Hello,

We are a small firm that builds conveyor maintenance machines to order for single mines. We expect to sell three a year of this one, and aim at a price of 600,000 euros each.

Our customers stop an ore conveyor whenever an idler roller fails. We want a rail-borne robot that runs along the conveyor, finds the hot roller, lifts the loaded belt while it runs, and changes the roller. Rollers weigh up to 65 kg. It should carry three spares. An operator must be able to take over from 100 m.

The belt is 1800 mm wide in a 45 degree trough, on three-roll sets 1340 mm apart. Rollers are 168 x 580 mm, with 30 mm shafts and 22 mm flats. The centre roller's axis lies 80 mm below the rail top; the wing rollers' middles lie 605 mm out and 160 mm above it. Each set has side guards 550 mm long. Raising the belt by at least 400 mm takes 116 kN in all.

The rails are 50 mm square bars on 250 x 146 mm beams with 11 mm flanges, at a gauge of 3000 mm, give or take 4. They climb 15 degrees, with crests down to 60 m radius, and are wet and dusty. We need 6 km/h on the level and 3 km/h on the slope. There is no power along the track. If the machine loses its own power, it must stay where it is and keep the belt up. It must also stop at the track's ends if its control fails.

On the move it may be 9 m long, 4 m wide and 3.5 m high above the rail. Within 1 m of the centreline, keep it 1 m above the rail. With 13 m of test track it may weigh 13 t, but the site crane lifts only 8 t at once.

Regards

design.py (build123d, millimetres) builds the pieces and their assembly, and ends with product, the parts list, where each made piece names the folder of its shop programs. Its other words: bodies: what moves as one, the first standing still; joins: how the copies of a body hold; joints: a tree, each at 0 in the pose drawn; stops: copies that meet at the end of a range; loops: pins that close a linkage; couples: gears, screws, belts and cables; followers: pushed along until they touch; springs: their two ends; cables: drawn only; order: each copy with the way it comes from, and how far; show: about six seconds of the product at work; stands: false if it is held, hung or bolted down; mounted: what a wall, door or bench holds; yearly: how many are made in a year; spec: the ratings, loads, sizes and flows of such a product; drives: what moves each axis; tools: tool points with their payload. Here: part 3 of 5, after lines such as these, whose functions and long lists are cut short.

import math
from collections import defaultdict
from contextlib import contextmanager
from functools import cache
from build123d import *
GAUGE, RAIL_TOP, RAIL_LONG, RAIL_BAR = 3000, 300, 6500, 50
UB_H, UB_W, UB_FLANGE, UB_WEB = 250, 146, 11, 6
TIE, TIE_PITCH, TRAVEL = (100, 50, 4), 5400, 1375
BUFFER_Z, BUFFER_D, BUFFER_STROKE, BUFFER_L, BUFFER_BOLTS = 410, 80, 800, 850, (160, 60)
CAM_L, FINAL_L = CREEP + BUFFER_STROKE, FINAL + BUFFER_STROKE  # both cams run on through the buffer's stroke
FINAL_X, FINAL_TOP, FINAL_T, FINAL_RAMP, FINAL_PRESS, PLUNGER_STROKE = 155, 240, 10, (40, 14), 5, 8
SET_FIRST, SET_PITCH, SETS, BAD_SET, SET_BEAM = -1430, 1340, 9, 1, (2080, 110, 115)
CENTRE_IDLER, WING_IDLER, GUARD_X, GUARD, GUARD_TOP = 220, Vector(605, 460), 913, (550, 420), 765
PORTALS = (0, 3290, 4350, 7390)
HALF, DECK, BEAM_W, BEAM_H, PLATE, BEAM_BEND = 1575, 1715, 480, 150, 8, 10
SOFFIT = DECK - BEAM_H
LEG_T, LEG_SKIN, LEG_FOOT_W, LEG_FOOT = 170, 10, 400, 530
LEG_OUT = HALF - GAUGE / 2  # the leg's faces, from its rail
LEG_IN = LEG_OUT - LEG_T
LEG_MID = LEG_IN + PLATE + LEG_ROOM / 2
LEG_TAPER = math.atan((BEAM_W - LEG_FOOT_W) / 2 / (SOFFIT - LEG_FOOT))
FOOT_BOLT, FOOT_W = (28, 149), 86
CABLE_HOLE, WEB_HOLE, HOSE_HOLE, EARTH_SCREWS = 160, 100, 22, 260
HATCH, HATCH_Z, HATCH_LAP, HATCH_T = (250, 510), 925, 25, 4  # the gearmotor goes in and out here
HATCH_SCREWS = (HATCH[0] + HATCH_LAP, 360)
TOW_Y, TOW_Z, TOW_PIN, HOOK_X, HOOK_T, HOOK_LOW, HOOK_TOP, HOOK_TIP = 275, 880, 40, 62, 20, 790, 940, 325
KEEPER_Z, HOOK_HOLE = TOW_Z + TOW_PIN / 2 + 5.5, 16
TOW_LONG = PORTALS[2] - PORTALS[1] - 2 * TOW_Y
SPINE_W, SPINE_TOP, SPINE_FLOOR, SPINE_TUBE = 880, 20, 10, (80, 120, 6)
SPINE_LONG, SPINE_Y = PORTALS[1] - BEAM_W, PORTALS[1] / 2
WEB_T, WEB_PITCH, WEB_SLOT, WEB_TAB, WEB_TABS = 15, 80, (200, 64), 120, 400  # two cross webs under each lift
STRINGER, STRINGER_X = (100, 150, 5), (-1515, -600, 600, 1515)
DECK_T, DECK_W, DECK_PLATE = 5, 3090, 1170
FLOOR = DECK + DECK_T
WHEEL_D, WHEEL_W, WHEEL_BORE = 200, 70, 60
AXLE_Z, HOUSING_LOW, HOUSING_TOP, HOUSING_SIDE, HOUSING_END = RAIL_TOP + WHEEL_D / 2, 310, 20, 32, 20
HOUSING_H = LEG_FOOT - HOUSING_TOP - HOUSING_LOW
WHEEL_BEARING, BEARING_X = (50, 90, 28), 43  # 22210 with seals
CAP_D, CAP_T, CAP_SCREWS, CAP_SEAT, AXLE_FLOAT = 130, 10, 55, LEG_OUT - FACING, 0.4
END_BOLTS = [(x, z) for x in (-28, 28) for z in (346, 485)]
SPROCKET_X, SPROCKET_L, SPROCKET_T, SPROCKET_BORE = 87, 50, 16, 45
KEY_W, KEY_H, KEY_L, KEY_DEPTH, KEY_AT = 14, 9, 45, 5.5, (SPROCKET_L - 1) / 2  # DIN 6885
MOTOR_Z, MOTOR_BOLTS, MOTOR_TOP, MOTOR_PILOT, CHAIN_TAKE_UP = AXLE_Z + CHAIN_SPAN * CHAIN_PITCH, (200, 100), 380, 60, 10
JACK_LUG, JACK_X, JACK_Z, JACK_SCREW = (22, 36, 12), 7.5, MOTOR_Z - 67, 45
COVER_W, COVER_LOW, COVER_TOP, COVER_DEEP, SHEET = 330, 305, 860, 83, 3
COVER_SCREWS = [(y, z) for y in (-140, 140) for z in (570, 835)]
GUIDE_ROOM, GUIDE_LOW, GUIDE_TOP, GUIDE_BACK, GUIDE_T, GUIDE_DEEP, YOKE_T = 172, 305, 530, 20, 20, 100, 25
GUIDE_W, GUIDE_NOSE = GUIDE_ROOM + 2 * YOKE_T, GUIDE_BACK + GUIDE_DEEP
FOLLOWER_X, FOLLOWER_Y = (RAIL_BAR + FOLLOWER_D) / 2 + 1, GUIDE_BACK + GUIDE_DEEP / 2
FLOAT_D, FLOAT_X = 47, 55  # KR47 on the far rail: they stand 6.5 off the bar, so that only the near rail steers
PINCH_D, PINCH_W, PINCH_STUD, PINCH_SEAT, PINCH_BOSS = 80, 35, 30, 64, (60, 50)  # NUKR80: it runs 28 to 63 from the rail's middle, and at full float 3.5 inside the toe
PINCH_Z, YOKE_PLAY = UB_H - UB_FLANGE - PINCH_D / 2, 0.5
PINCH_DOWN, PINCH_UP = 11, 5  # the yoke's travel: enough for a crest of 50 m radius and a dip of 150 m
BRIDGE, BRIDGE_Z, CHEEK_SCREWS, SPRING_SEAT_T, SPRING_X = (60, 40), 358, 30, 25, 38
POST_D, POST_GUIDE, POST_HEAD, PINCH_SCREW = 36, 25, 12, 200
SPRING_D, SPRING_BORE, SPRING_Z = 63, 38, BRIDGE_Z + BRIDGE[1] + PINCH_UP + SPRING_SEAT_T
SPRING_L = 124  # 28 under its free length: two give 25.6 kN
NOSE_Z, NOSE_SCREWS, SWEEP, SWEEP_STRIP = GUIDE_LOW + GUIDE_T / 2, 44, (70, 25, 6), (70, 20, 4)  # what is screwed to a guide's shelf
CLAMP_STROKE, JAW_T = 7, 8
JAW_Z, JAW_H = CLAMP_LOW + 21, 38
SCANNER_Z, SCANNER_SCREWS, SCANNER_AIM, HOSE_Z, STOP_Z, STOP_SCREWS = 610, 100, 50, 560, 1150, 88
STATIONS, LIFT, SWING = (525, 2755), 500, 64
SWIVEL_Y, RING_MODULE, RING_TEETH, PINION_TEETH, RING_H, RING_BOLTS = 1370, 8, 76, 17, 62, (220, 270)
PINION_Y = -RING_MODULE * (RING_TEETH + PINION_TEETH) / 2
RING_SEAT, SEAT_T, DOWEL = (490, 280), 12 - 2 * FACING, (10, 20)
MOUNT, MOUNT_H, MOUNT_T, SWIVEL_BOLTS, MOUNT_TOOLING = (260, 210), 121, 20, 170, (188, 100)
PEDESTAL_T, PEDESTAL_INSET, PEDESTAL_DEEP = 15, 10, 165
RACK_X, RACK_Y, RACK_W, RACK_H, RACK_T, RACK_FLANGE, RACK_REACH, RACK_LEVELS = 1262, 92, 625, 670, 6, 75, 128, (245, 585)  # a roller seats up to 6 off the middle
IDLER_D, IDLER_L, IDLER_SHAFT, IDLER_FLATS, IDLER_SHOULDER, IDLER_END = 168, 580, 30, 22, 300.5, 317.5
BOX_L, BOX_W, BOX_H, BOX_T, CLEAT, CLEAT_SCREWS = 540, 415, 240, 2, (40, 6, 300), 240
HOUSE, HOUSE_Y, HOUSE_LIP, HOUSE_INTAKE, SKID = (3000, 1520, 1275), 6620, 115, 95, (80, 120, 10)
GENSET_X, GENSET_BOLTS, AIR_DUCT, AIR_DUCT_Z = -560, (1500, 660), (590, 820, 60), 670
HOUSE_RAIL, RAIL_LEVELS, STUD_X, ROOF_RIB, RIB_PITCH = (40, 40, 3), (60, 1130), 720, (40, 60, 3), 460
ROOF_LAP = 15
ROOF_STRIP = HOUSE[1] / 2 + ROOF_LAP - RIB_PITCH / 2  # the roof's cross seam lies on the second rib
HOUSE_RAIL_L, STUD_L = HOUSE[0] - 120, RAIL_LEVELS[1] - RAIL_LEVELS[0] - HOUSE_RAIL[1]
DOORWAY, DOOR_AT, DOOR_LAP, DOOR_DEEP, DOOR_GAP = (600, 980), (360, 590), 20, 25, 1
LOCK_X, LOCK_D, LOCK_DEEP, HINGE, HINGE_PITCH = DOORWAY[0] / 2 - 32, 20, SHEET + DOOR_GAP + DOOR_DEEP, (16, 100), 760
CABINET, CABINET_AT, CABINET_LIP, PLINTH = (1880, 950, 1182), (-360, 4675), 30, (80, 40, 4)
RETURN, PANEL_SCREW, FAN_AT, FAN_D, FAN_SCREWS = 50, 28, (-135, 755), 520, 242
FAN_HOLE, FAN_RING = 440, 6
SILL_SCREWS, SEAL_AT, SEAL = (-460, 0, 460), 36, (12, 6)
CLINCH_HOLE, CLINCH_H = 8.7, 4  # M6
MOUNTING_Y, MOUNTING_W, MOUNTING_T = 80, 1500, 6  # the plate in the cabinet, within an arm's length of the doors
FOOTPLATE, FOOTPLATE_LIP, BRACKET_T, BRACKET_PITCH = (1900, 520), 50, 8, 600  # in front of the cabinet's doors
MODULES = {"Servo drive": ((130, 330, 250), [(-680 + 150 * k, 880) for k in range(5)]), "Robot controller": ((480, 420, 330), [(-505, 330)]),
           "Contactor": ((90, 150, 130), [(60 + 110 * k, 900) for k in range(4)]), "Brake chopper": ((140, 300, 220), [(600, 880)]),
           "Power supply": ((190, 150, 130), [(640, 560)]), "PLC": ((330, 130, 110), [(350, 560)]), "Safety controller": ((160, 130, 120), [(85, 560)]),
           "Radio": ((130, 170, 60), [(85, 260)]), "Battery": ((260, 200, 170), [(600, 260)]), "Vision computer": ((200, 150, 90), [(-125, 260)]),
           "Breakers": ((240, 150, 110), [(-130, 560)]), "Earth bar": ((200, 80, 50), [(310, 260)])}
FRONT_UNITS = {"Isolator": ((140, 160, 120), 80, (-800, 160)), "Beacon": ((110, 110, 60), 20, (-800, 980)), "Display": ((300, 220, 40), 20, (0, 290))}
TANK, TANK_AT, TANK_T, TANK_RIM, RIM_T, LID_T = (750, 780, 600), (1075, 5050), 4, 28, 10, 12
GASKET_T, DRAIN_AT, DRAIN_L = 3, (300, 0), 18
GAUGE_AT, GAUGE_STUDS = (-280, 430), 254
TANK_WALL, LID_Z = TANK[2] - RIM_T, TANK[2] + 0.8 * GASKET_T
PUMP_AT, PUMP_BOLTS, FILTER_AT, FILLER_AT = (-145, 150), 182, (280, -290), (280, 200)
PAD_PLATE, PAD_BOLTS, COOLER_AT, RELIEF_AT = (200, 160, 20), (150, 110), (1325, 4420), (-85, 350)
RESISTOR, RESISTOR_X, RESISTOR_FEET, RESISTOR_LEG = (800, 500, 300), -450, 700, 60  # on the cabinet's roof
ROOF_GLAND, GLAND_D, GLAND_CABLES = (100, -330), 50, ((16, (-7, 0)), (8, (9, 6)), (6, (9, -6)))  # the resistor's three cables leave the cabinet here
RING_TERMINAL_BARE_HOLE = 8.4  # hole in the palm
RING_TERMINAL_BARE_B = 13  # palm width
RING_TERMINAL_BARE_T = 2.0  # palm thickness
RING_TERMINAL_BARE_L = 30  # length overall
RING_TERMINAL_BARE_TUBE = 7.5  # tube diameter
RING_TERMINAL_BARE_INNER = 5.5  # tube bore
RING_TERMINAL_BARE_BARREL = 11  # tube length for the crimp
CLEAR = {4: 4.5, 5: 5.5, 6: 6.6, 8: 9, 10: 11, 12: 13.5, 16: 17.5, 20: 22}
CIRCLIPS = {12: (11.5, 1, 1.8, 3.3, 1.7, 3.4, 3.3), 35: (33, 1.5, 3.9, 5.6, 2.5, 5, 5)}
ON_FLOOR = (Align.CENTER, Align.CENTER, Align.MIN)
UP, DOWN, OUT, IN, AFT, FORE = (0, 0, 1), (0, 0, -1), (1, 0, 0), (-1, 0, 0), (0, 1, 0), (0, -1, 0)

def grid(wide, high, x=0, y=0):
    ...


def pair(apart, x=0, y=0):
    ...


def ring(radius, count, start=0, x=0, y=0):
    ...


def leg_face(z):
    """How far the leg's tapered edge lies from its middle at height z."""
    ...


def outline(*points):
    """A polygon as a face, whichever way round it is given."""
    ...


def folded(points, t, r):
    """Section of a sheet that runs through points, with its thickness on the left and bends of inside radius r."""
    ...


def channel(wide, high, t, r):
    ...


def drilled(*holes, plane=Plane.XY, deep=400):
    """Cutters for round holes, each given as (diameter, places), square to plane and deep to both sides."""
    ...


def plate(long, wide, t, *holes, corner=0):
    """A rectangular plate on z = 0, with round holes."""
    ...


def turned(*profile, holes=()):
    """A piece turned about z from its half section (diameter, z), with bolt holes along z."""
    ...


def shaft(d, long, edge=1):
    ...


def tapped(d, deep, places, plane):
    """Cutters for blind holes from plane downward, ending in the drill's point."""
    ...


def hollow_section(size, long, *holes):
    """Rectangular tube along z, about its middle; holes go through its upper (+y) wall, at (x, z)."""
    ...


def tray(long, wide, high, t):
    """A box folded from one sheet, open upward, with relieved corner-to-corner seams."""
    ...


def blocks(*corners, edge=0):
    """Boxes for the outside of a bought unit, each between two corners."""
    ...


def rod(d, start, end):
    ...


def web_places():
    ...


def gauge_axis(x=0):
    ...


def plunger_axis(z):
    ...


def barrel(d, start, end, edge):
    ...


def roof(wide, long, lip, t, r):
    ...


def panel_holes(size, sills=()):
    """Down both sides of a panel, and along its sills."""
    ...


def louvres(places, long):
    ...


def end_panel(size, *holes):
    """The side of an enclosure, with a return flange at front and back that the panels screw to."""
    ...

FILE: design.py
def face_panel(size, high, *holes, sills=(), doors=None):
    """A screwed-on front or back; its origin is the middle of its lower edge. doors: the middle of a pair of doorways."""
    long = size[0]
    with BuildPart() as panel:
        with BuildSketch():
            Rectangle(long - 2 * SHEET, high, align=(Align.CENTER, Align.MIN))
            if doors is not None:
                with Locations(*pair(2 * DOOR_AT[0], doors, DOOR_AT[1])):
                    RectangleRounded(*DOORWAY, 20, mode=Mode.SUBTRACT)
        extrude(amount=SHEET)
        add(drilled((CLEAR[6], panel_holes(size, sills)), *holes), mode=Mode.SUBTRACT)
    return panel.part


def unit_screws(name):
    (_, high, _), _, (x, y) = FRONT_UNITS[name]
    return [(x, y + s * (high / 2 + 12)) for s in (-1, 1)]


def unit_holes(*names):
    return [hole for name in names for hole in ((CLINCH_HOLE, unit_screws(name)), (FRONT_UNITS[name][1], [FRONT_UNITS[name][2]]))]


def door(*holes):
    """Its outer face lies on z = 0, and its lock toward +x."""
    with BuildPart() as leaf:
        add(tray(DOORWAY[0] + 2 * DOOR_LAP, DOORWAY[1] + 2 * DOOR_LAP, DOOR_DEEP, SHEET))
        add(drilled((LOCK_D + 0.4, [(LOCK_X, 0)]), *holes, deep=SHEET + 1), mode=Mode.SUBTRACT)
    return leaf.part


def make_door():
    return door()


def make_display_door():
    return door(*unit_holes("Display"))


def hinge_half(*middle):
    """The flat that it is welded by lies toward +x."""
    d, long = HINGE
    with BuildPart() as half:
        add(turned((0, -long / 2), (4, -long / 2), (d, 10 - long / 2), (d, 0), *middle))
        add(blocks(((d / 2 - 2.5, 1 - d / 2, 10 - long / 2), (d / 2, d / 2 - 1, 0))))
    return half.part


def make_hinge_pin():
    return hinge_half((10, 0), (10, 24), (8, 25), (0, 25))


def make_hinge_socket():
    return hinge_half((10.1, 0), (10.1, -27), (0, -27))


def make_door_seal():  # round the doorway; the door squeezes it by 4
    with BuildPart() as seal:
        with BuildSketch():
            RectangleRounded(DOORWAY[0] + 24, DOORWAY[1] + 24, 32)
            RectangleRounded(*DOORWAY, 20, mode=Mode.SUBTRACT)
        extrude(amount=DOOR_GAP + DOOR_DEEP - SHEET + 4)
    return seal.part


def make_door_lock():  # z = 0 is the door's outer face
    return turned((12.1, -18), (LOCK_D, -18), (LOCK_D, 0), (28, 0), (28, 4), (24, 6), (16.1, 6), (16.1, -4.1), (12.1, -4.1))


def make_lock_core():
    end = -LOCK_DEEP - 3.8
    with BuildPart() as core:
        add(turned((0, -LOCK_DEEP), (12, -LOCK_DEEP), (12, -4), (16, -4), (16, 0), (0, 0)))
        add(blocks(((-4, -4, end), (4, 4, 5))))  # squares for the cam and for the key
        add(tapped(6, 10, [(0, 0)], Plane((0, 0, end), z_dir=DOWN, x_dir=OUT)), mode=Mode.SUBTRACT)
    return core.part


def make_lock_cam():  # its wings are the ramps that draw the door onto its seal
    with BuildPart() as cam:
        with BuildSketch():
            with Locations((7, 0)):
                SlotCenterToCenter(14, LOCK_D)
            Rectangle(8.1, 8.1, mode=Mode.SUBTRACT)
        extrude(amount=4)
        with BuildSketch(Plane.YZ.offset(14)):
            add(outline((-16, -4.5), (-6, 0), (6, 0), (16, -4.5), (16, -0.5), (6, 4), (-6, 4), (-16, -0.5)))
        extrude(amount=31)
    return cam.part


def make_house_rail():  # rails and studs are stitch-welded behind the front and back
    return hollow_section(HOUSE_RAIL, HOUSE_RAIL_L)


def make_house_stud():
    return hollow_section(HOUSE_RAIL, STUD_L)


def make_roof_rib():
    return hollow_section(ROOF_RIB, HOUSE[0] - 2 * SHEET)


def make_house_skid():
    return hollow_section(SKID, HOUSE[0] - 100, (10, [(0, z) for z, _ in pair(GENSET_BOLTS[0], GENSET_X)]))


def make_house_floor():
    return plate(*HOUSE[:2], DECK_T, (CLEAR[10], grid(*GENSET_BOLTS, GENSET_X)), (CABLE_HOLE, [(0, 70)]))


def make_house_end():
    return end_panel(HOUSE)


def make_house_grille():  # the radiator blows out through 0.29 m2 of slots
    with BuildPart() as end:
        add(end_panel(HOUSE))
        add(louvres([p for k in range(-9, 10) for p in pair(280, y=AIR_DUCT_Z + 42 * k)], 260), mode=Mode.SUBTRACT)
    return end.part


def make_air_duct():  # two of these keep the radiator's hot air from coming round again
    wide, high, long = AIR_DUCT
    with BuildPart() as half:
        with BuildSketch():
            add(channel(wide, high / 2, SHEET, SHEET))
        extrude(amount=long)
    return half.part


def make_house_front():  # its doors lead from the deck to the generator's breaker, filler and dipstick
    return face_panel(HOUSE, HOUSE[2] - HOUSE_INTAKE, doors=-STUD_X)


def make_house_back():  # air comes in through 0.5 m2 of slots, and the exhaust pipe leaves
    with BuildPart() as back:
        add(face_panel(HOUSE, HOUSE[2], (110, [(-GENSET_X, 1050)])))
        add(louvres([(x, 200 + 55 * k) for x in (-1220, -920, -520, -220) for k in range(16)], 270), mode=Mode.SUBTRACT)
    return back.part


def make_intake_screen():
    with BuildPart() as screen:
        with BuildSketch():
            Rectangle(HOUSE[0] - 2 * SHEET, HOUSE_INTAKE)
            with GridLocations(240, 36, 12, 2):
                SlotOverall(210, 18, mode=Mode.SUBTRACT)
        extrude(amount=SHEET)
    return screen.part


def make_house_roof():  # the strip along the front
    return roof(HOUSE[0] + 2 * ROOF_LAP, ROOF_STRIP, HOUSE_LIP, SHEET, SHEET)


def make_roof_half():  # two lie side by side behind the strip
    half = HOUSE[0] / 2 + ROOF_LAP
    with BuildPart() as sheet:
        with BuildSketch(Plane.XZ):
            add(folded([(0, 0), (half, 0), (half, HOUSE_LIP)], SHEET, SHEET))
        extrude(amount=HOUSE[1] / 2 + ROOF_LAP - ROOF_STRIP / 2, both=True)
    return sheet.part


def make_genset():
    with BuildPart() as genset:
        add([Pos(x, y) * plate(90, 90, 10, (CLEAR[10], [(0, 0)])) for x, y in grid(*GENSET_BOLTS)])
        add([rod(70, (0.92 * x, 0.88 * y, 0), (0.92 * x, 0.88 * y, 70)) for x, y in grid(*GENSET_BOLTS)])  # rubber mounts
        add(blocks(((-880, -300, 60), (720, 300, 240)), ((-560, -220, 230), (130, 220, 760)), ((-520, -130, 750), (90, 130, 900)), ((-870, -290, 230), (-720, 290, 1080)), ((330, -180, 700), (660, 180, 900)), edge=15))  # fuel base, engine, head, radiator, terminals
        add([rod(480, (120, 0, 490), (700, 0, 490)), rod(440, (-730, 0, 700), (-550, 0, 700)), barrel(200, (-420, 0, 1050), (200, 0, 1050), 20), rod(80, (-300, 0, 890), (-300, 0, 1000)), rod(80, (0, 0, 1050), (0, 790, 1050))])  # alternator, fan, silencer, exhaust
    return genset.part


def make_plinth():
    return hollow_section(PLINTH, CABINET[1] - 40)


def make_cabinet_floor():
    return plate(*CABINET[:2], DECK_T, (CABLE_HOLE, [(-CABINET_AT[0], PORTALS[2] - CABINET_AT[1])]))


def make_cabinet_end():
    return end_panel(CABINET, (FAN_HOLE, [FAN_AT]), (CLEAR[6], ring(FAN_SCREWS, 3, 90, *FAN_AT)))


def make_cabinet_panel():
    return face_panel(CABINET, CABINET[2] - 2, sills=SILL_SCREWS)


def make_cabinet_front():
    return face_panel(CABINET, CABINET[2] - 2, *unit_holes("Isolator", "Beacon"), sills=SILL_SCREWS, doors=0)


def make_cabinet_sill():
    return plate(CABINET[0] - 2 * RETURN, RETURN, SHEET, (CLINCH_HOLE, [(x, PANEL_SCREW - RETURN / 2) for x in SILL_SCREWS]))


def make_cabinet_seal():  # the panel squeezes it from 6 to 4, and then stands on its nuts
    with BuildPart() as seal:
        with BuildSketch():
            for inset, mode in ((SEAL_AT, Mode.ADD), (SEAL_AT + SEAL[0], Mode.SUBTRACT)):
                Rectangle(CABINET[0] - 2 * inset, CABINET[2] - 2 * inset, mode=mode)
        extrude(amount=SEAL[1])
    return seal.part


def make_cabinet_roof():  # it lies upside down
    with BuildPart() as sheet:
        add(roof(CABINET[0] + 14, CABINET[1] + 14, CABINET_LIP, SHEET, SHEET))
        add(drilled((GLAND_D + 0.3, [(ROOF_GLAND[0], -ROOF_GLAND[1])])), mode=Mode.SUBTRACT)
    return sheet.part


def make_roof_gland():
    with BuildPart() as entry:
        add(turned((0, -10), (GLAND_D - 1.4, -10), (GLAND_D, -9.3), (GLAND_D, 0), (53, 0), (53, 28), (40, 39), (0, 39)))
        with BuildSketch():
            RegularPolygon(27.5, 6, major_radius=False)
        extrude(amount=25)
        add(drilled(*[(d, [at]) for d, at in GLAND_CABLES]), mode=Mode.SUBTRACT)
    return entry.part


def make_mounting_plate():
    screws = [(x, z + s * (size[1] / 2 + 12) - CABINET[2] / 2) for size, places in MODULES.values() for x, z in places for s in (-1, 1)]
    return plate(MOUNTING_W, CABINET[2], MOUNTING_T, (6, screws))


def make_module(name):  # a drive or control unit with its ears and plug-in terminals
    (wide, high, deep), _ = MODULES[name]
    with BuildPart() as module:
        add(plate(wide - 20, high + 48, 3, (CLEAR[6], [(0, y) for y, _ in pair(high + 24)]), corner=5))
        add(blocks(((-wide / 2, -high / 2, 0), (wide / 2, high / 2, deep - 12)), edge=2))
        add(blocks(*[((12 - wide / 2, y - 9, deep - 14), (wide / 2 - 12, y + 9, deep)) for y, _ in pair(high - 50)]))
    return module.part


def make_front_unit(name):
    (wide, high, deep), gland, _ = FRONT_UNITS[name]
    with BuildPart() as unit:
        add(plate(wide - 20, high + 48, 3, (CLEAR[6], [(0, y) for y, _ in pair(high + 24)]), corner=5))
        add([*blocks(((-wide / 2, -high / 2, 0), (wide / 2, high / 2, deep)), edge=4), rod(gland - 0.4, (0, 0, 0), (0, 0, -20))])
        if name == "Isolator":  # its handle takes three padlocks
            add([rod(90, (0, 0, deep), (0, 0, deep + 12)), *blocks(((-10, -42, deep + 8), (10, 42, deep + 40)), edge=4)])
        elif name == "Beacon":
            add(barrel(80, (0, 0, deep - 20), (0, 0, deep + 70), 15))
        else:
            add(blocks(((25 - wide / 2, 25 - high / 2, deep - 2), (wide / 2 - 25, high / 2 - 25, deep))), mode=Mode.SUBTRACT)
    return unit.part

def make_cabinet_fan():  # it is screwed on from inside, and comes out by the doors; z = 0 is the wall's outer face
    body, flange = FAN_HOLE - 4, FAN_D - 12
    return turned((0, -90), (body, -90), (body, -SHEET - 7), (flange, -SHEET - 7), (flange, -SHEET), (body, -SHEET), (body, 24), (body - 16, 30), (0, 36), holes=[(CLEAR[6], ring(FAN_SCREWS, 3, 90))])


def make_fan_ring():
    with BuildPart() as rim:
        Cylinder(FAN_D / 2, FAN_RING, align=ON_FLOOR)
        Hole(FAN_HOLE / 2)
        add(drilled((6, ring(FAN_SCREWS, 3, 90))), mode=Mode.SUBTRACT)
    return rim.part


def make_brake_resistor():  # its fan draws at +x, and blows 0.3 m3/s out at -x over the cabinet's far edge, 65 K warmer
    long, wide, high = RESISTOR
    with BuildPart() as bank:
        add(plate(RESISTOR_FEET + PAD_PLATE[0], PAD_PLATE[1], 12, (CLEAR[10], grid(RESISTOR_FEET + PAD_BOLTS[0], PAD_BOLTS[1])), corner=6))
        add(blocks(*[((x - 20, -80, 0), (x + 20, 80, RESISTOR_LEG + 10)) for x, _ in pair(RESISTOR_FEET)]))
        add(blocks(((-long / 2, -wide / 2, RESISTOR_LEG), (long / 2, wide / 2, RESISTOR_LEG + high)), ((200, -wide / 2 - 60, RESISTOR_LEG + 20), (360, 0, RESISTOR_LEG + 160)), edge=4))  # case and terminal box
        add(blocks(*[((x - 8, 25 - wide / 2, RESISTOR_LEG + z), (x + 8, wide / 2 - 25, RESISTOR_LEG + z + 28)) for x, _ in pair(long) for z in range(16, high - 28, 40)]), mode=Mode.SUBTRACT)  # louvres
    return bank.part


def make_tank_skid():
    return hollow_section(SKID, TANK[0] - 20)


def tank_screws():
    x, y = [side / 2 + TANK_RIM - 13 for side in TANK[:2]]
    return grid(2 * x, 2 * y) + grid(2 * x, 260) + grid(260, 2 * y)


def make_tank_shell():
    with BuildPart() as shell:
        with BuildSketch(Plane.YZ):
            add(channel(TANK[1], TANK_WALL, TANK_T, TANK_T))
        extrude(amount=TANK[0] / 2 - TANK_T, both=True)
        add(drilled((20, [DRAIN_AT]), deep=10), mode=Mode.SUBTRACT)
    return shell.part


def make_tank_end():
    with BuildPart() as end:
        with BuildSketch() as shape:
            Rectangle(TANK[1], TANK_WALL, align=(Align.CENTER, Align.MIN))
            fillet(shape.vertices().group_by(Axis.Y)[0], 2 * TANK_T)
        extrude(amount=TANK_T)
    return end.part


def gauge_studs():
    return [(GAUGE_AT[0], z) for z, _ in pair(GAUGE_STUDS, GAUGE_AT[1])]


def make_gauge_end():
    with BuildPart() as end:
        add(make_tank_end())
        add(drilled((CLEAR[10], gauge_studs())), mode=Mode.SUBTRACT)
    return end.part


def make_level_gauge():
    with BuildPart() as gauge:
        add(plate(40, GAUGE_STUDS + 40, 24, corner=12))
        add([rod(10, (0, y, 0), (0, y, -16)) for y, _ in pair(GAUGE_STUDS)] + [rod(20, (0, y, 0), (0, y, 29)) for y, _ in pair(GAUGE_STUDS)])
        add(Pos(0, 0, 21) * plate(18, GAUGE_STUDS - 50, 3, corner=8), mode=Mode.SUBTRACT)  # the sight glass
    return gauge.part


def tank_top(t, *holes):
    return plate(TANK[0] + 2 * TANK_RIM, TANK[1] + 2 * TANK_RIM, t, *holes, corner=12)


def tank_flange(t, hole):
    """Its screws lie outside the walls."""
    with BuildPart() as flange:
        add(tank_top(t, (hole, tank_screws())))
        Box(TANK[0] - 2 * TANK_T, TANK[1] - 2 * TANK_T, 2 * t, mode=Mode.SUBTRACT)
    return flange.part


def make_tank_rim():
    return tank_flange(RIM_T, 8)


def make_tank_gasket():
    return tank_flange(GASKET_T, CLEAR[8])


def make_tank_lid():  # the screws that go through it into the tank are set in sealant
    caps = (FILTER_AT, FILLER_AT)
    return tank_top(LID_T, (CLEAR[8], tank_screws()), (240, [PUMP_AT]), (12, ring(PUMP_BOLTS, 4, 45, *PUMP_AT)), (80, caps), (8, [p for c in caps for p in pair(116, *c)]))


def make_drain_boss():
    with BuildPart() as boss:
        add(shaft(36, DRAIN_L))
        Hole(8)
    return boss.part


def make_drain_plug():
    with BuildPart() as plug:
        add(turned((0, -16), (16, -16), (16, 0), (25, 0), (25, 6), (0, 6)))
        with BuildSketch(Plane.XY.offset(6)):
            RegularPolygon(4, 6, major_radius=False)
        extrude(amount=-8, mode=Mode.SUBTRACT)
    return plug.part


def make_pump_group():  # an IEC 160 motor on its bell housing
    with BuildPart() as motor:
        add(turned((0, 0), (400, 0), (400, 15), (250, 15), (250, 70), (330, 76), (330, 96), (256, 100), (256, 490), (306, 490), (306, 650), (280, 672), (0, 672), holes=[(CLEAR[12], ring(PUMP_BOLTS, 4, 45))]))
        with BuildSketch(Plane.XY.offset(115)):
            with PolarLocations(136, 24, 7.5):
                Rectangle(26, 6)
        extrude(amount=376)
        add(blocks(((-95, -245, 205), (95, -115, 395)), edge=10))
        add([rod(230, (0, 0, 0), (0, 0, -60)), *blocks(((-70, -60, -220), (70, 60, -55)), edge=10), rod(40, (0, 0, -210), (0, 0, -470)), rod(90, (0, 0, -460), (0, 0, -560))])  # gear pump and strainer
    return motor.part


def make_tank_cap(below):
    with BuildPart() as cap:
        add(plate(140, 100, 8, (CLEAR[8], pair(116)), corner=20))
        add(turned((0, -below), (78, -below), (78, 4), (90, 4), (90, 70), (60, 84), (0, 84)))
    return cap.part


def make_unit_pad():
    return plate(*PAD_PLATE, (10, grid(*PAD_BOLTS)))


def make_relief_block():
    with BuildPart() as block:
        add(plate(190, 150, 12, (CLEAR[10], grid(*PAD_BOLTS)), corner=6))
        add([*blocks(((-58, -75, 0), (58, 75, 110)), edge=3), rod(44, (0, 70, 60), (0, 130, 60)), rod(63, (0, 20, 105), (0, 20, 140))])
        add(barrel(130, (0, 125, 80), (0, 290, 80), 45))  # accumulator
    return block.part


def make_oil_cooler():
    with BuildPart() as cooler:
        add(plate(200, 160, 12, (CLEAR[10], grid(*PAD_BOLTS)), corner=6))
        with BuildSketch(Plane.YZ):
            add(outline((-10, 0), (80, 0), (80, 280), (-165, 280), (-165, 255), (-10, 140)))
        extrude(amount=50, both=True)
        add(blocks(((-125, -170, 270), (125, 170, 600)), edge=5))
        add(blocks(*[((113, -135, z), (126, 135, z + 20)) for z in range(305, 560, 30)]), mode=Mode.SUBTRACT)  # the matrix
    return cooler.part


# ---------------------------------------------------------------- fasteners

HEADS = {4: (7, 3), 5: (8.5, 4), 6: (10, 5), 8: (13, 6), 10: (16, 8), 12: (18, 10), 16: (24, 14), 20: (30, 17)}  # ISO 4762: across, key


def make_screw(d, long):
    head, key = HEADS[d]
    with BuildPart() as screw:
        add(turned((0, -long), (d - 1.2, -long), (d, 0.6 - long), (d, 0), (head, 0), (head, 0.9 * d), (head - 0.2 * d, d), (0, d)))
        with BuildSketch(Plane.XY.offset(d)):
            RegularPolygon(key / 2, 6, major_radius=False)
        extrude(amount=-0.55 * d, mode=Mode.SUBTRACT)
    return screw.part


def make_button_screw():  # ISO 7380, M8 x 12
    with BuildPart() as screw:
        add(turned((0, -12), (6.8, -12), (8, -11.4), (8, 0), (14, 0), (14, 0.7), (12.7, 1.8), (5.6, 4.4), (0, 4.4)))
        with BuildSketch(Plane.XY.offset(4.4)):
            RegularPolygon(2.5, 6, major_radius=False)
        extrude(amount=-2.6, mode=Mode.SUBTRACT)
    return screw.part


def make_clinch_nut():
    return turned((6, -0.9), (CLINCH_HOLE, -0.9), (CLINCH_HOLE, 0), (11, 0), (11, CLINCH_H), (6, CLINCH_H))


def make_slot_washer():  # ISO 7089, M12
    return turned((13, 0), (24, 0), (24, 2.5), (13, 2.5))


def make_ring_terminal_bare_lug():
    end = RING_TERMINAL_BARE_L - RING_TERMINAL_BARE_B / 2
    with BuildPart() as lug:
        with BuildSketch():
            Circle(RING_TERMINAL_BARE_B / 2)
            with Locations((RING_TERMINAL_BARE_B / 4, 0)):
                Rectangle(RING_TERMINAL_BARE_B / 2 + 0.2, RING_TERMINAL_BARE_B)
            Circle(RING_TERMINAL_BARE_HOLE / 2, mode=Mode.SUBTRACT)
        extrude(amount=RING_TERMINAL_BARE_T)
        with BuildSketch(Plane.YZ.offset(RING_TERMINAL_BARE_B / 2)):  # the flat palm opens into the tube
            with Locations((0, RING_TERMINAL_BARE_T / 2)):
                RectangleRounded(RING_TERMINAL_BARE_B, RING_TERMINAL_BARE_T, 0.2 * RING_TERMINAL_BARE_T)
        with BuildSketch(Plane.YZ.offset(end - RING_TERMINAL_BARE_BARREL)):
            with Locations((0, RING_TERMINAL_BARE_TUBE / 2)):
                RectangleRounded(RING_TERMINAL_BARE_TUBE, RING_TERMINAL_BARE_TUBE, RING_TERMINAL_BARE_TUBE / 2 - 0.02)  # as good as round
        loft()
        with BuildSketch(Plane.YZ.offset(end - RING_TERMINAL_BARE_BARREL)):
            with Locations((0, RING_TERMINAL_BARE_TUBE / 2)):
                Circle(RING_TERMINAL_BARE_TUBE / 2)
        extrude(amount=RING_TERMINAL_BARE_BARREL)
        with BuildSketch(Plane.YZ.offset(end)):
            with Locations((0, RING_TERMINAL_BARE_TUBE / 2)):
                Circle(RING_TERMINAL_BARE_INNER / 2)
        extrude(amount=-RING_TERMINAL_BARE_BARREL, mode=Mode.SUBTRACT)
        with Locations((end - RING_TERMINAL_BARE_BARREL + 1.3, 0, RING_TERMINAL_BARE_TUBE)):
            Cylinder(0.8, RING_TERMINAL_BARE_TUBE, mode=Mode.SUBTRACT)  # to see that the wire is home
    return lug.part


def make_nut(d, across, high):
    with BuildPart() as nut:
        with BuildSketch():
            RegularPolygon(across / 2, 6, major_radius=False)
            Circle(d / 2, mode=Mode.SUBTRACT)
        extrude(amount=high)
    return nut.part


def make_standoff(d, long, stud):
    with BuildPart() as post:
        with BuildSketch():
            RegularPolygon(HEADS[d][0] / 2, 6, major_radius=False)
        extrude(amount=long)
        add(rod(d, (0, 0, 0), (0, 0, -stud)))
        add(rod(d, (0, 0, long), (0, 0, long - 2.2 * d)), mode=Mode.SUBTRACT)
    return post.part


def make_circlip(d):
    groove, t, back, lug, hole, wide, gap = CIRCLIPS[d]
    inner, across = groove / 2, (gap + wide) / 2
    with BuildPart() as clip:
        with BuildSketch() as flat:
            with Locations((0, 0.2 * back)):
                Circle(inner + 0.8 * back)
            with Locations(*pair(2 * across, y=-0.6 * inner)):
                Rectangle(wide, inner + lug, align=(Align.CENTER, Align.MAX))
            Circle(inner + lug, mode=Mode.INTERSECT)
            Circle(inner, mode=Mode.SUBTRACT)
            Rectangle(gap, inner + 2 * lug, align=(Align.CENTER, Align.MAX), mode=Mode.SUBTRACT)
            fillet(flat.vertices(), 0.15 * back)
            with Locations(*pair(2 * across, y=-math.sqrt((inner + lug - hole) ** 2 - across ** 2))):
                Circle(hole / 2, mode=Mode.SUBTRACT)
        extrude(amount=t)
    return clip.part


def make_dowel():
    return shaft(*DOWEL)


# ---------------------------------------------------------------- where each copy lies, and when it goes in

PLACES, BODIES = defaultdict(list), defaultdict(list)
JOINS, JOINTS, STOPS, LOOPS, COUPLES, FOLLOWERS, DRIVES, SPRINGS, CABLES, STEPS = [], [], [], [], [], [], [], [], [], [[]]
TRACK, FRONT, REAR = "track", "front carriage", "rear carriage"


def aim(origin, z=UP, x=None):
    """The place with its origin there, and its z and x axes along these ways."""
    return Plane(Vector(origin), x_dir=x or (AFT if abs(Vector(z).X) > 0.9 else OUT), z_dir=z).location


class Bench:
    """A frame of the machine, in which the pieces of one body are laid out in their order of assembly."""

    def __init__(self, at, body):
        self.at, self.body = at, body

    def on(self, place=Location(), body=None):
        return Bench(self.at * place, body or self.body)

    def point(self, p):
        return [round(v, 3) for v in (self.at * Pos(Vector(p))).position]

    def way(self, v):
        return [round(c, 5) for c in (self.at * Pos(Vector(v))).position - self.at.position]

    def copy(self, piece, place, body=None):
        PLACES[piece].append(self.at * place)
        BODIES[body or self.body].append(name := f"{piece}-{len(PLACES[piece])}")
        return name

    def step(self, copies, way=UP, travel=400, path=None, **how):
        STEPS[-1].append({"put": copies, **(how or ({"path": [self.way(move) for move in path]} if path else {"from": self.way(way), "travel": travel}))})
        return copies

    def put(self, piece, *places, way=UP, travel=400, path=None, **joins):
        """One step. Each join names the copies that the new ones are welded, pressed or glued to."""
        copies = self.step([self.copy(piece, place) for place in places], way, travel, path)
        JOINS.extend([copy, other, kind] for kind, others in joins.items() for other in others for copy in copies)
        return copies

    def unit(self, *parts, way=UP, travel=400, path=None):
        """The fixed and the moving parts of one bought unit, each as (piece, place, body)."""
        return self.step([self.copy(*part) for part in parts], way, travel, path)

    def screws(self, d, long, way, points, clear=5, aside=None):
        """They start clear of their holes by so much, and come there from aside."""
        return self.put(f"Screw M{d}x{long}", *[aim(p, way) for p in points], way=way, travel=long + clear, path=aside and [Vector(way) * (long + clear), aside])

    @contextmanager
    def group(self, name, way=UP, travel=400, path=None):
        STEPS.append([])
        yield
        steps = STEPS.pop()
        name = f"{name} {steps[0]['put'][0] if 'put' in steps[0] else steps[0]['group']}".replace("@", "")
        STEPS[-1].append({"group": name, "steps": steps})
        self.step(["@" + name], way, travel, path)

    def joint(self, name, kind, on, at, axis, limits=None, **more):
        """The joint that moves the body of the same name."""
        JOINTS.append({"name": name, "type": kind, "on": on, "moves": more.pop("moves", name), "at": self.point(at), "axis": self.way(axis), **({"range": limits} if limits else {}), **more})

    def loop(self, first, second, at, axis):
        LOOPS.append({"between": [first, second], "at": self.point(at), "axis": self.way(axis)})


def drive(joint, by, rated, peak, speed):  # a ram's brake is its load-holding valve, and a clamp's its springs
    DRIVES.append({"joint": joint, "by": by, "rated": rated, "peak": peak, "speed": speed, "brake": True})


def level(points, z):
    return [(x, y, z) for x, y in points]


def fit_bearing(bench, name, place, inner_body, outer_body, way):
    return bench.unit((f"{name} inner", place, inner_body), (f"{name} outer", place, outer_body), way=way, travel=100)


def fit_clamped_pin(bench, piece, at, grip, end, t, d, long, clear):
    """A headed pin along the bench's z, centred on at, with its end washer of thickness t and its screw."""
    bench.put(piece, Pos(*at, grip / 2), travel=grip + clear)
    bench.put(end, aim((*at, -grip / 2), DOWN), way=DOWN, travel=clear)
    bench.screws(d, long, DOWN, [(*at, -grip / 2 - t)], clear)


def fit_pin(bench, piece, d, at, grip):
    """A headed pin along the bench's z, centred on at, and its circlip."""
    bench.put(piece, Pos(*at, grip / 2), travel=grip + 15)
    bench.put(f"Circlip {d}", Pos(*at, -grip / 2 - 0.25 - CIRCLIPS[d][1]), way=DOWN, travel=15)


WORLD = Bench(Location(), TRACK)
MIDDLE = PORTALS[3] / 2
SIDES = (Location(), Rot(0, 0, 180))


def portal_frame(k):
    """Its -y side faces away from its own carriage."""
    return Bench(Pos(0, PORTALS[k], 0) * SIDES[k % 2], (FRONT, REAR)[k // 2])


def legs_of(k):
    """Each leg's frame, with +x outward, and the way along its y that leads off the carriage."""
    return [(portal_frame(k).on(side * Pos(GAUGE / 2, 0, 0)), end) for side, end in zip(SIDES, (-1, 1))]


def leg_flank(side, z):
    """On the leg's tapered edge, facing away from it."""
    return aim((LEG_MID, side * leg_face(z), z), (0, side * math.cos(LEG_TAPER), -math.sin(LEG_TAPER)), (-side, 0, 0))


def leg_end(leg, side):
    """On the end of a leg's wheel unit, with +y away from it."""
    return leg.on(SIDES[side < 0] * Pos(0, LEG_FOOT_W / 2, 0))


def stop_side(k, end):
    return {0: -end, 2: -end, 3: end}.get(k)


def lay_track():
    ties, beams, bars = [], [], {}
    for x in (-GAUGE / 2, GAUGE / 2):
        for n, y in enumerate((MIDDLE - RAIL_LONG / 2, MIDDLE + RAIL_LONG / 2)):
            beams += WORLD.put("Rail beam", Pos(x, y, 0), way=OUT, weld=beams[-1:] * n + ties[2 * n:2 * n + 2])
            for k, (at, _) in enumerate(pair(RAIL_LONG / 2, y), 2 * n):
                bars[x > 0, k], = WORLD.put("Rail bar", Pos(x, at, UB_H), weld=beams[-1:])
            if x < 0:
                ties += WORLD.put("Rail tie", *[aim((0, at, UB_FLANGE + TIE[1] / 2), OUT) for at, _ in pair(TIE_PITCH, y)], way=OUT, weld=beams[-1:])
    WORLD.put("Limit cam", *[Pos(-GAUGE / 2, y, UB_FLANGE) * SIDES[1] for y, _ in pair(2 * (TRAVEL + BUFFER_STROKE) - CAM_L, PORTALS[3])], path=[(0, 0, 20), (100, 0, 0)], weld=beams[1:2])
    return beams, bars


def set_up_conveyor():
    """The bad set's near wing roller is already out."""
    sets = [WORLD.put("Open idler set" if k == BAD_SET else "Idler set", Pos(0, SET_FIRST + k * SET_PITCH, 0))[0] for k in range(SETS)]
    WORLD.on(body="belt").put("Conveyor belt", Pos(0, MIDDLE, 0), travel=600)
    WORLD.joint("belt", "slide", TRACK, (0, SET_FIRST, CENTRE_IDLER + IDLER_D / 2), UP, [0, LIFT], loose=True)  # it lies on the idlers until the rollers take it up
    return sets


def weld_portal(k):
    frame, middle = portal_frame(k), (SOFFIT + LEG_FOOT) / 2
    beam = frame.put("Portal beam", aim((0, 0, DECK), DOWN))
    soffit = frame.put("Portal soffit", Pos(0, 0, SOFFIT), way=DOWN, weld=beam)
    for leg, end in legs_of(k):
        outer = leg.put("Leg outer", aim((LEG_OUT - LEG_SKIN, 0, 0), OUT), way=OUT, weld=beam + soffit)
        edges = {s: leg.put("Button edge" if s == stop_side(k, end) else "Leg edge", leg_flank(s, middle) * Pos(0, 0, -PLATE), way=IN, weld=outer + beam) for s in (-1, 1)}
        feet = [leg.put("Leg foot", Pos(LEG_MID, s * FOOT_BOLT[1], LEG_FOOT), way=IN, weld=outer + edges[s])[0] for s in (-1, 1)]
        leg.put("Leg inner", aim((LEG_IN, 0, 0), OUT), way=IN, weld=edges[-1] + edges[1] + feet + soffit)
        leg.put("Jack lug", Pos(LEG_OUT + JACK_LUG[0] / 2, 0, JACK_Z), way=OUT, travel=40, weld=outer)
        hook_x = [LEG_OUT - LEG_T / 2 + s * (HOOK_X + HOOK_T / 2) - end * HOOK_T / 2 for s in (-1, 1)]
        leg.put("Tow hook", *[aim((x, 0, 0), (end, 0, 0), (0, end, 0)) for x in hook_x], way=(0, end, 0), weld=edges[end])
    return beam


def fit_sprocket(bench):
    """On a shaft along z, with its shoulder at z = 0."""
    bench.put("Key", aim((SPROCKET_BORE / 2 - KEY_DEPTH, 0, KEY_AT), OUT, UP), path=[(12, 0, 0), (0, 0, 70)])
    sprocket = bench.put("Sprocket", Location(), travel=80)
    bench.put("Sprocket washer", Pos(0, 0, SPROCKET_L), travel=40)
    bench.screws(10, 25, UP, [(0, 0, SPROCKET_L + 6)])
    return sprocket[0]


def fit_guide(guide, n, beam, steers):
    """Two rollers beside the bar, and a sprung yoke whose two rollers pull the wheel down on the rail. The yoke hangs slack until its screws go in."""
    axis, yoke = guide.on(Pos(0, FOLLOWER_Y, 0)), guide.on(Pos(0, FOLLOWER_Y, 0), f"pinch {n}")
    places, coils = pair(2 * (FOLLOWER_X if steers else FLOAT_X)), pair(2 * SPRING_X)
    with guide.group("guide", AFT):
        back = guide.put("Guide back", aim((0, 0, (LEG_FOOT + GUIDE_LOW) / 2), AFT, IN))
        axis.put("Guide shelf" if steers else "Float shelf", Pos(0, 0, GUIDE_LOW), way=AFT, weld=back)
        seat = axis.put("Spring seat", Pos(0, 0, SPRING_Z - SPRING_SEAT_T), way=AFT, weld=back)
        axis.put("Cam follower" if steers else "Small follower", *[Pos(*p, GUIDE_LOW) for p in places], way=DOWN, travel=200)
        axis.put("Follower nut", *[Pos(*p, GUIDE_LOW + GUIDE_T) for p in places], path=[(0, 0, 26), (0, 100, 0)])
    guide.screws(16, 40, AFT, [(x, GUIDE_BACK, z) for x, z in END_BOLTS])
    with yoke.group("yoke", AFT, 150):
        yoke.put("Guide bridge", Pos(0, 0, BRIDGE_Z))
        for side in map(yoke.on, SIDES):
            with side.group("yoke cheek", OUT, 100):
                cheek = side.put("Guide cheek", aim((GUIDE_ROOM / 2, 0, 0), OUT))
                side.put("Pinch boss", aim((GUIDE_W / 2, 0, PINCH_Z), IN), way=IN, travel=40, weld=cheek)
                follower = side.put("Pinch roller", aim((PINCH_SEAT, 0, PINCH_Z), OUT), way=IN, travel=80)
                side.put("Pinch nut", aim((GUIDE_W / 2, 0, PINCH_Z), OUT), way=OUT, travel=40)
            side.screws(16, 50, OUT, [(GUIDE_W / 2, y, z) for y, z in pair(CHEEK_SCREWS, y=BRIDGE_Z + BRIDGE[1] / 2)])
    springs = axis.put("Pinch spring", *[Pos(*p, SPRING_Z) for p in coils], way=AFT, travel=150)
    posts = yoke.put("Spring post", *[Pos(*p, BRIDGE_Z + BRIDGE[1]) for p in coils], path=[(0, 0, SPRING_L + 35), (0, 150, 0)])
    axis.joint(yoke.body, "slide", guide.body, (0, 0, SPRING_Z), DOWN, [0, PINCH_DOWN])
    STOPS.extend([{"joint": yoke.body, "at": 0, "between": follower + [beam]}, {"joint": yoke.body, "at": PINCH_DOWN, "between": posts[:1] + seat}])
    SPRINGS.extend({"copy": spring, "from": [guide.body, axis.point((*p, SPRING_Z))], "to": [yoke.body, axis.point((*p, SPRING_Z + SPRING_L))]} for spring, p in zip(springs, coils))


def fit_nose(guide, k, near, bars):
    """What the guide's shelf carries: a sweep at each end of the machine, and between the carriages the final switch and the measuring wheel."""
    bolted = 6
    if k in (0, 3):
        guide.put("Rail sweep", aim((0, GUIDE_NOSE, RAIL_TOP + SWEEP[1] / 2), AFT, IN), way=AFT, travel=40)
        guide.put("Sweep strip", aim((0, GUIDE_NOSE + SWEEP[2], NOSE_Z), AFT, IN), way=AFT, travel=40)
        bolted = SWEEP[2] + SWEEP_STRIP[2]
    elif near:
        _, plunger = guide.unit(("Final switch", Location()), ("Final plunger", Location(), "final limit"), way=AFT, travel=60)
        guide.joint("final limit", "slide", REAR, plunger_axis(50), UP, [0, PLUNGER_STROKE])
        FOLLOWERS.append({"joint": "final limit", "between": [plunger, "Final cam-1", "Final cam-2"], "toward": -1})
    else:
        _, wheel = guide.unit(("Rail encoder", Location()), ("Measuring wheel", aim(gauge_axis(), OUT), "measuring wheel"), way=AFT, travel=60)
        guide.joint("measuring wheel", "hinge", REAR, gauge_axis(), OUT)
        COUPLES.append({"follows": "measuring wheel", "drive": "rear travel", "between": [wheel, bars[near, k]], "friction": True})
    guide.screws(8, 20, AFT, [(x, GUIDE_NOSE + bolted, z) for x, z in pair(NOSE_SCREWS, y=NOSE_Z)])


def tighten_pinch():
    for n, (leg, end) in enumerate((leg for k in range(len(PORTALS)) for leg in legs_of(k)), 1):
        leg_end(leg, end).on(body=f"pinch {n}").screws(16, PINCH_SCREW, UP, level(pair(2 * SPRING_X, y=FOLLOWER_Y), SPRING_Z + SPRING_L + POST_HEAD), aside=(0, 150, 0))


def fit_wheel_unit(leg, end, k, bars):
    n, carriage, near = len(PLACES["Wheel"]) + 1, leg.body, leg.point((0, 0, 0))[0] > 0
    wheel, output, clamp = f"wheel {n}", f"wheel drive {n}", f"clamp {n}"
    axle, motor = leg.on(aim((0, 0, AXLE_Z), OUT), wheel), leg.on(aim((LEG_OUT - LEG_SKIN, 0, MOTOR_Z), OUT))
    gearmotor = motor.unit(("Gearmotor", Location()), ("Gearmotor shaft", Location(), output), way=DOWN, travel=300)
    motor.put("Slot washer", *[Pos(*p, LEG_SKIN) for p in grid(*MOTOR_BOLTS)], travel=20)
    motor.screws(12, 30, UP, level(grid(*MOTOR_BOLTS), LEG_SKIN + 2.5))
    leg.screws(8, JACK_SCREW, DOWN, [(LEG_OUT + JACK_X, 0, MOTOR_Z - MOTOR_PILOT / 2 - JACK_SCREW)])
    hatch = leg.on(aim((LEG_IN, 0, HATCH_Z), IN, FORE))
    hatch.put("Leg hatch", Location(), travel=40)
    hatch.put("Button screw", *[Pos(*p, HATCH_T) for p in grid(*HATCH_SCREWS)], travel=20)
    middle, inside = HOUSING_LOW + HOUSING_H / 2, LEG_OUT - HOUSING_SIDE
    with leg.group("wheel unit", DOWN):
        top = leg.put("Housing top", Pos(0, 0, LEG_FOOT - HOUSING_TOP))
        sides = leg.put("Housing side", *[side * aim((inside, 0, middle), OUT) for side in SIDES], way=DOWN, weld=top)
        leg.put("Housing end", *[aim((0, s * (LEG_FOOT_W / 2 - HOUSING_END), middle), (0, s, 0), (-s, 0, 0)) for s in (-1, 1)], way=DOWN, weld=top + sides)
        tread = axle.put("Wheel", Pos(0, 0, -WHEEL_W / 2), way=FORE)
        journal = axle.put("Axle", Location(), travel=250, press=tread)
        for face in (axle.on(Location(), carriage), axle.on(Rot(0, 180, 0), carriage)):
            inner, _ = fit_bearing(face, "Wheel bearing", Pos(0, 0, BEARING_X), wheel, carriage, UP)
            JOINS.append([inner, journal[0], "press"])
            face.put("Bearing cap", Pos(0, 0, CAP_SEAT), travel=80)
            face.screws(8, 25, UP, level(ring(CAP_SCREWS, 3, 90), CAP_SEAT + CAP_T))
    leg.screws(16, 40, DOWN, level(grid(2 * FOOT_BOLT[0], 2 * FOOT_BOLT[1]), LEG_FOOT - HOUSING_TOP))
    sprockets = [fit_sprocket(leg.on(aim((SPROCKET_X, 0, z), OUT), body)) for z, body in ((MOTOR_Z, output), (AXLE_Z, wheel))]
    chain, = leg.step([leg.copy("Chain", aim((SPROCKET_X + SPROCKET_L - SPROCKET_T / 2, 0, AXLE_Z), OUT))], in_place="wound")
    leg.put("Cover standoff", *[aim((LEG_OUT, y, z), OUT) for y, z in COVER_SCREWS], way=OUT, travel=100)
    leg.put("Chain cover", aim((LEG_OUT + COVER_DEEP, 0, (COVER_TOP + COVER_LOW) / 2), IN, FORE), way=OUT, travel=120)
    leg.screws(8, 16, OUT, [(LEG_OUT + COVER_DEEP, y, z) for y, z in COVER_SCREWS])
    guide, lock = leg_end(leg, end), leg_end(leg, -end)
    fit_guide(guide, n, RAIL_BEAMS[2 * near + k // 2], near)
    if k != 1:
        fit_nose(guide, k, near, bars)
    jaws = lock.unit(("Clamp body", Location()), ("Clamp jaw", Location(), clamp), way=AFT)
    lock.screws(16, 40, AFT, [(x, GUIDE_BACK, z) for x, z in END_BOLTS], 120)
    sensor = carriage == FRONT or (k == 3 and not near)
    leg.put("Hose grommet", *[aim((LEG_IN, 0, z), OUT) for z in (HOSE_Z, SCANNER_Z)[:2 - sensor]], way=IN, travel=40)
    if sensor:
        leg.put("Scanner" if carriage == FRONT else "Limit switch", aim((LEG_IN, 0, SCANNER_Z), IN, FORE if near else AFT), way=IN, travel=100)
        leg.screws(8, 16, IN, [(LEG_IN - 6, y, z) for y, z in pair(SCANNER_SCREWS, y=SCANNER_Z)])
    if side := stop_side(k, end):
        pad = leg.on(leg_flank(side, STOP_Z))
        pad.put("Stop button", Location(), travel=100)
        pad.screws(5, 10, UP, level(pair(STOP_SCREWS), 4), 100)
    leg.joint(wheel, "hinge", carriage, (0, 0, AXLE_Z), OUT)
    leg.joint(output, "hinge", carriage, (0, 0, MOTOR_Z), OUT)
    lock.joint(clamp, "slide", carriage, (-RAIL_BAR, 55, JAW_Z), OUT, [0, CLAMP_STROKE])
    COUPLES.append({"follows": wheel, "drive": "travel" if carriage == FRONT else "rear travel", "between": [tread[0], bars[near, k]], "friction": True})
    COUPLES.append({"follows": output, "drive": wheel, "between": sprockets, "belt": chain})
    drive(wheel, gearmotor, 420, 630, 955)
    drive(clamp, jaws, 30000, 30000, 14)


def fit_wheel_units(portals, bars):
    for k in portals:
        for leg, end in legs_of(k):
            fit_wheel_unit(leg, end, k, bars)


def weld_pedestal(spine):
    pinion, back = Bench(Pos(0, SWIVEL_Y + PINION_Y, DECK), FRONT), PEDESTAL_INSET + PEDESTAL_T - MOUNT[1] / 2
    with pinion.group("pedestal"):
        mount = pinion.put("Motor mount", Pos(0, 0, MOUNT_H))
        walls = pinion.put("Pedestal back", aim((0, back, MOUNT_H / 2), FORE), way=DOWN, weld=mount)
        cheeks = [aim((x - PEDESTAL_T / 2, back + (PEDESTAL_DEEP - PEDESTAL_T) / 2, MOUNT_H / 2), OUT) for x, _ in pair(MOUNT[0] - 2 * PEDESTAL_INSET - PEDESTAL_T)]
        walls = walls + pinion.put("Pedestal cheek", *cheeks, way=DOWN, weld=mount + walls)
    JOINS.extend([wall, spine[0], "weld"] for wall in walls)


def build_front_carriage(bars):
    front = WORLD.on(body=FRONT)
    with front.group("front carriage", FORE, 7000):
        with front.group("portal"):
            first = weld_portal(0)
        with front.group("central beam", AFT):
            middle = SOFFIT + SPINE_FLOOR + SPINE_TUBE[1] / 2
            top = front.put("Spine top", Pos(0, SPINE_Y, DECK - SPINE_TOP))
            tubes = front.put("Spine tube", *[aim((x, y, middle), AFT, IN) for x, y in pair(SPINE_W - SPINE_TUBE[0], y=SPINE_Y)], way=DOWN, weld=top)
            webs = front.put("Spine web", *[aim((0, y + WEB_T / 2, middle), FORE) for y in web_places()], way=DOWN, weld=top + tubes)
            floor = front.put("Spine floor", Pos(0, SPINE_Y, SOFFIT), way=DOWN, weld=tubes + webs)
            front.put("Ring seat", Pos(0, SWIVEL_Y, DECK), weld=top)
            weld_pedestal(top)
        with front.group("portal", AFT):
            second = weld_portal(1)
        JOINS.extend([a, b, "weld"] for a in first + second for b in floor + tubes + top)
        racks = [front.put("Roller rack", aim((RACK_X, PORTALS[k] + RACK_Y, DECK), OUT), weld=beam)[0] for k, beam in enumerate((first, second))]
        for k, beam in enumerate((first, second)):
            portal_frame(k).put("Box cleat", *[side * aim((BOX_L / 2 - BOX_T, 0, DECK), AFT, IN) for side in SIDES], weld=beam)
        fit_wheel_units((0, 1), bars)
    return racks


HOUSE_FRAME = Bench(Pos(0, HOUSE_Y, FLOOR + SKID[1] + DECK_T), REAR)
CABINET_FRAME = Bench(Pos(*CABINET_AT, FLOOR + PLINTH[1] + DECK_T), REAR)
ROOF_FRAME = CABINET_FRAME.on(Pos(RESISTOR_X, 0, CABINET[2] + SHEET))
TANK_FRAME = Bench(Pos(*TANK_AT, FLOOR + SKID[1]), REAR)


def panel_frame(frame, side, size):
    return frame.on(side * aim((0, -size[1] / 2, 0), FORE))


def fan_frame(side):
    return CABINET_FRAME.on(side * aim((CABINET[0] / 2, -FAN_AT[0], FAN_AT[1]), OUT))


def clinch(face, sheet, places, inside=True):
    """Nuts pressed into a sheet whose outer face is the bench's z = 0."""
    way = DOWN if inside else UP
    face.put("Clinch nut", *[aim((*p, -SHEET * inside), way) for p in places], way=way, travel=10, press=sheet)


def weld_enclosure(frame, floor, sides, size, feet, sealed=False):
    floor, ends = frame.put(floor, Pos(0, 0, -DECK_T), weld=feet), []
    for side, piece in zip(SIDES, sides):
        wall = frame.on(side)
        with wall.group("end wall", UP, 1400):
            ends += wall.put(piece, aim((size[0] / 2, 0, 0), IN, FORE))
            for flange, s in zip(SIDES, (1, -1)):
                clinch(panel_frame(wall, flange, size), ends[-1:], [p for p in panel_holes(size) if s * p[0] > 0], not sealed)
            if sealed:
                fan_frame(side).put("Fan ring", Location(), travel=20, weld=ends[-1:])
        JOINS.append([ends[-1], floor[0], "weld"])
    return floor, ends


def weld_cabinet(plinths):
    floor, ends = weld_enclosure(CABINET_FRAME, "Cabinet floor", ["Cabinet end"] * 2, CABINET, plinths, sealed=True)
    wall = CABINET_FRAME.put("Mounting plate", aim((0, MOUNTING_Y, CABINET[2] / 2), FORE), travel=1300, weld=floor)
    top = CABINET_FRAME.put("Cabinet roof", aim((0, 0, CABINET[2] + SHEET), DOWN), weld=ends + wall)
    for x, _ in pair(RESISTOR_FEET):
        bearer = ROOF_FRAME.put("Plinth", aim((x, 0, PLINTH[1] / 2), AFT, IN), weld=top)
        ROOF_FRAME.put("Unit pad", Pos(x, 0, PLINTH[1]), weld=bearer)
    for side in SIDES:
        face = panel_frame(CABINET_FRAME, side, CABINET).on(Pos(0, CABINET[2] / 2, 0))
        for turn, edge in zip(SIDES, (floor, top)):
            sill = face.on(turn * Pos(0, (RETURN - CABINET[2]) / 2, 0))
            with sill.group("sill", UP, 60):
                strip = sill.put("Cabinet sill", Pos(0, 0, -SHEET))
                clinch(sill, strip, [(x, PANEL_SCREW - RETURN / 2) for x in SILL_SCREWS], inside=False)
            JOINS.extend([strip[0], other, "weld"] for other in ends + edge)
        face.put("Cabinet seal", Location(), travel=40, glue=ends)
    for side, s in zip(SIDES, (-1, 1)):
        fan_frame(side).put("Cabinet fan", Location(), path=[(0, 0, -95), (900 * s, 0, 0)])
        fan_frame(side).screws(6, 16, DOWN, level(ring(FAN_SCREWS, 3, 90), -SHEET - 7), 120, aside=(900 * s, 0, 0))


def weld_tank(skids):
    with TANK_FRAME.group("tank", OUT, 900):
        shell = TANK_FRAME.put("Tank shell", Location())
        ends = [TANK_FRAME.put(piece, side * aim((TANK[0] / 2 - TANK_T, 0, 0), OUT), travel=700, weld=shell)[0] for side, piece in zip(SIDES, ("Gauge end", "Tank end"))]
        TANK_FRAME.put("Tank rim", Pos(0, 0, TANK_WALL), weld=shell + ends)
        TANK_FRAME.put("Unit pad", aim((RELIEF_AT[0], -TANK[1] / 2, RELIEF_AT[1]), FORE), way=FORE, weld=shell)
        TANK_FRAME.put("Drain boss", aim((*DRAIN_AT, 0), DOWN), way=DOWN, travel=40, weld=shell)
        TANK_FRAME.put("Drain plug", aim((*DRAIN_AT, -DRAIN_L), DOWN), way=DOWN, travel=30)
        TANK_FRAME.put("Level gauge", aim((TANK[0] / 2, *GAUGE_AT), OUT), way=OUT, travel=40)
        TANK_FRAME.put("Gauge nut", *[aim((TANK[0] / 2 - TANK_T, *p), IN) for p in gauge_studs()], way=IN, travel=30)
    JOINS.extend([shell[0], skid, "weld"] for skid in skids)

def build_rear_carriage(bars):
    rear = WORLD.on(body=REAR)
    with rear.group("rear carriage", AFT, 7000):
        with rear.group("portal"):
            first = weld_portal(2)
        stringers = rear.put("Stringer", *[aim((x, (PORTALS[2] + PORTALS[3]) / 2, DECK - BEAM_H / 2), AFT, IN) for x in STRINGER_X], way=AFT, weld=first)
        with rear.group("portal", AFT):
            second = weld_portal(3)
        JOINS.extend([a, second[0], "weld"] for a in stringers)
        deck = [rear.put("Deck plate", Pos(0, PORTALS[2] - BEAM_W / 2 + (k + 0.5) * DECK_PLATE, DECK), weld=stringers)[0] for k in range(3)]
        skids = [HOUSE_FRAME.put("House skid", aim((0, y, -DECK_T - SKID[1] / 2), OUT), weld=[under])[0] for (y, _), under in zip(pair(GENSET_BOLTS[1]), deck[1:])]
        _, ends = weld_enclosure(HOUSE_FRAME, "House floor", ("House end", "House grille"), HOUSE, skids)
        duct, halves = HOUSE_FRAME.on(aim((SHEET - HOUSE[0] / 2, 0, AIR_DUCT_Z), OUT)), []
        for turn in SIDES:
            halves += duct.put("Air duct", turn * Pos(0, -AIR_DUCT[1] / 2, 0), travel=100, weld=ends[1:] + halves)
        HOUSE_FRAME.put("Intake screen", aim((0, -HOUSE[1] / 2, HOUSE[2] - HOUSE_INTAKE / 2), FORE), way=FORE, weld=ends)
        ribs = HOUSE_FRAME.put("Roof rib", *[aim((0, RIB_PITCH * (k - 1.5), HOUSE[2] - ROOF_RIB[1] / 2), OUT) for k in range(4)], travel=100, weld=ends)
        sheets = HOUSE_FRAME.put("House roof", aim((0, (ROOF_STRIP - HOUSE[1]) / 2 - ROOF_LAP, HOUSE[2] + SHEET), DOWN), weld=ends + ribs[:2])
        for side, wall in zip(SIDES, ends):
            sheets = sheets + HOUSE_FRAME.put("Roof half", Pos(0, ROOF_STRIP / 2, HOUSE[2] + SHEET) * side * aim((0, 0, 0), DOWN), weld=[wall] + ribs[1:] + sheets)
        weld_cabinet(CABINET_FRAME.put("Plinth", *[aim((x, 0, -DECK_T - PLINTH[1] / 2), AFT, IN) for x, _ in pair(CABINET[0] - 200)], weld=deck[:1]))
        weld_tank([TANK_FRAME.put("Tank skid", aim((0, y, -SKID[1] / 2), OUT), weld=[under])[0] for y, under in zip((-300, 300), deck)])
        rear.put("Unit pad", Pos(*COOLER_AT, FLOOR), weld=deck[:1])
        step = rear.on(Pos(CABINET_AT[0], PORTALS[2] - BEAM_W / 2, DECK))
        brackets = step.put("Footplate bracket", *[aim((BRACKET_PITCH * (k - 1.5) + BRACKET_T / 2, 0, 0), IN, FORE) for k in range(4)], way=FORE, weld=first)
        step.put("Footplate", aim((0, 0, DECK_T), DOWN), weld=brackets + deck[:1])
        fit_wheel_units((2, 3), bars)


def couple_carriages():
    for n, side in enumerate((1, -1), 1):
        link = Bench(aim((side * (HALF - LEG_T / 2), (PORTALS[1] + PORTALS[2]) / 2, TOW_Z), OUT), f"tow link {n}")
        with link.group("tow link", AFT, 300):
            pins = link.put("Tow pin", *[Pos(y, 0, -HOOK_X - HOOK_T - 3) for y, _ in pair(TOW_LONG)])
            link.put("Tow bar", Pos(0, 0, HOOK_X - HOOK_T - 1), weld=pins)
            link.put("Tow bar", Pos(0, 0, 1 - HOOK_X), way=DOWN, weld=pins)
        for s, carriage in ((1, FRONT), (-1, REAR)):
            link.on(body=carriage).screws(10, 90, (s, 0, 0), [(s * (HOOK_TIP - TOW_Y - TOW_LONG / 2), KEEPER_Z - TOW_Z, z) for z, _ in pair(2 * HOOK_X + HOOK_T)], aside=(0, 150, 0))
        link.joint(link.body, "hinge", FRONT, (-TOW_LONG / 2, 0, 0), UP)
        link.loop(link.body, REAR, (TOW_LONG / 2, 0, 0), UP)
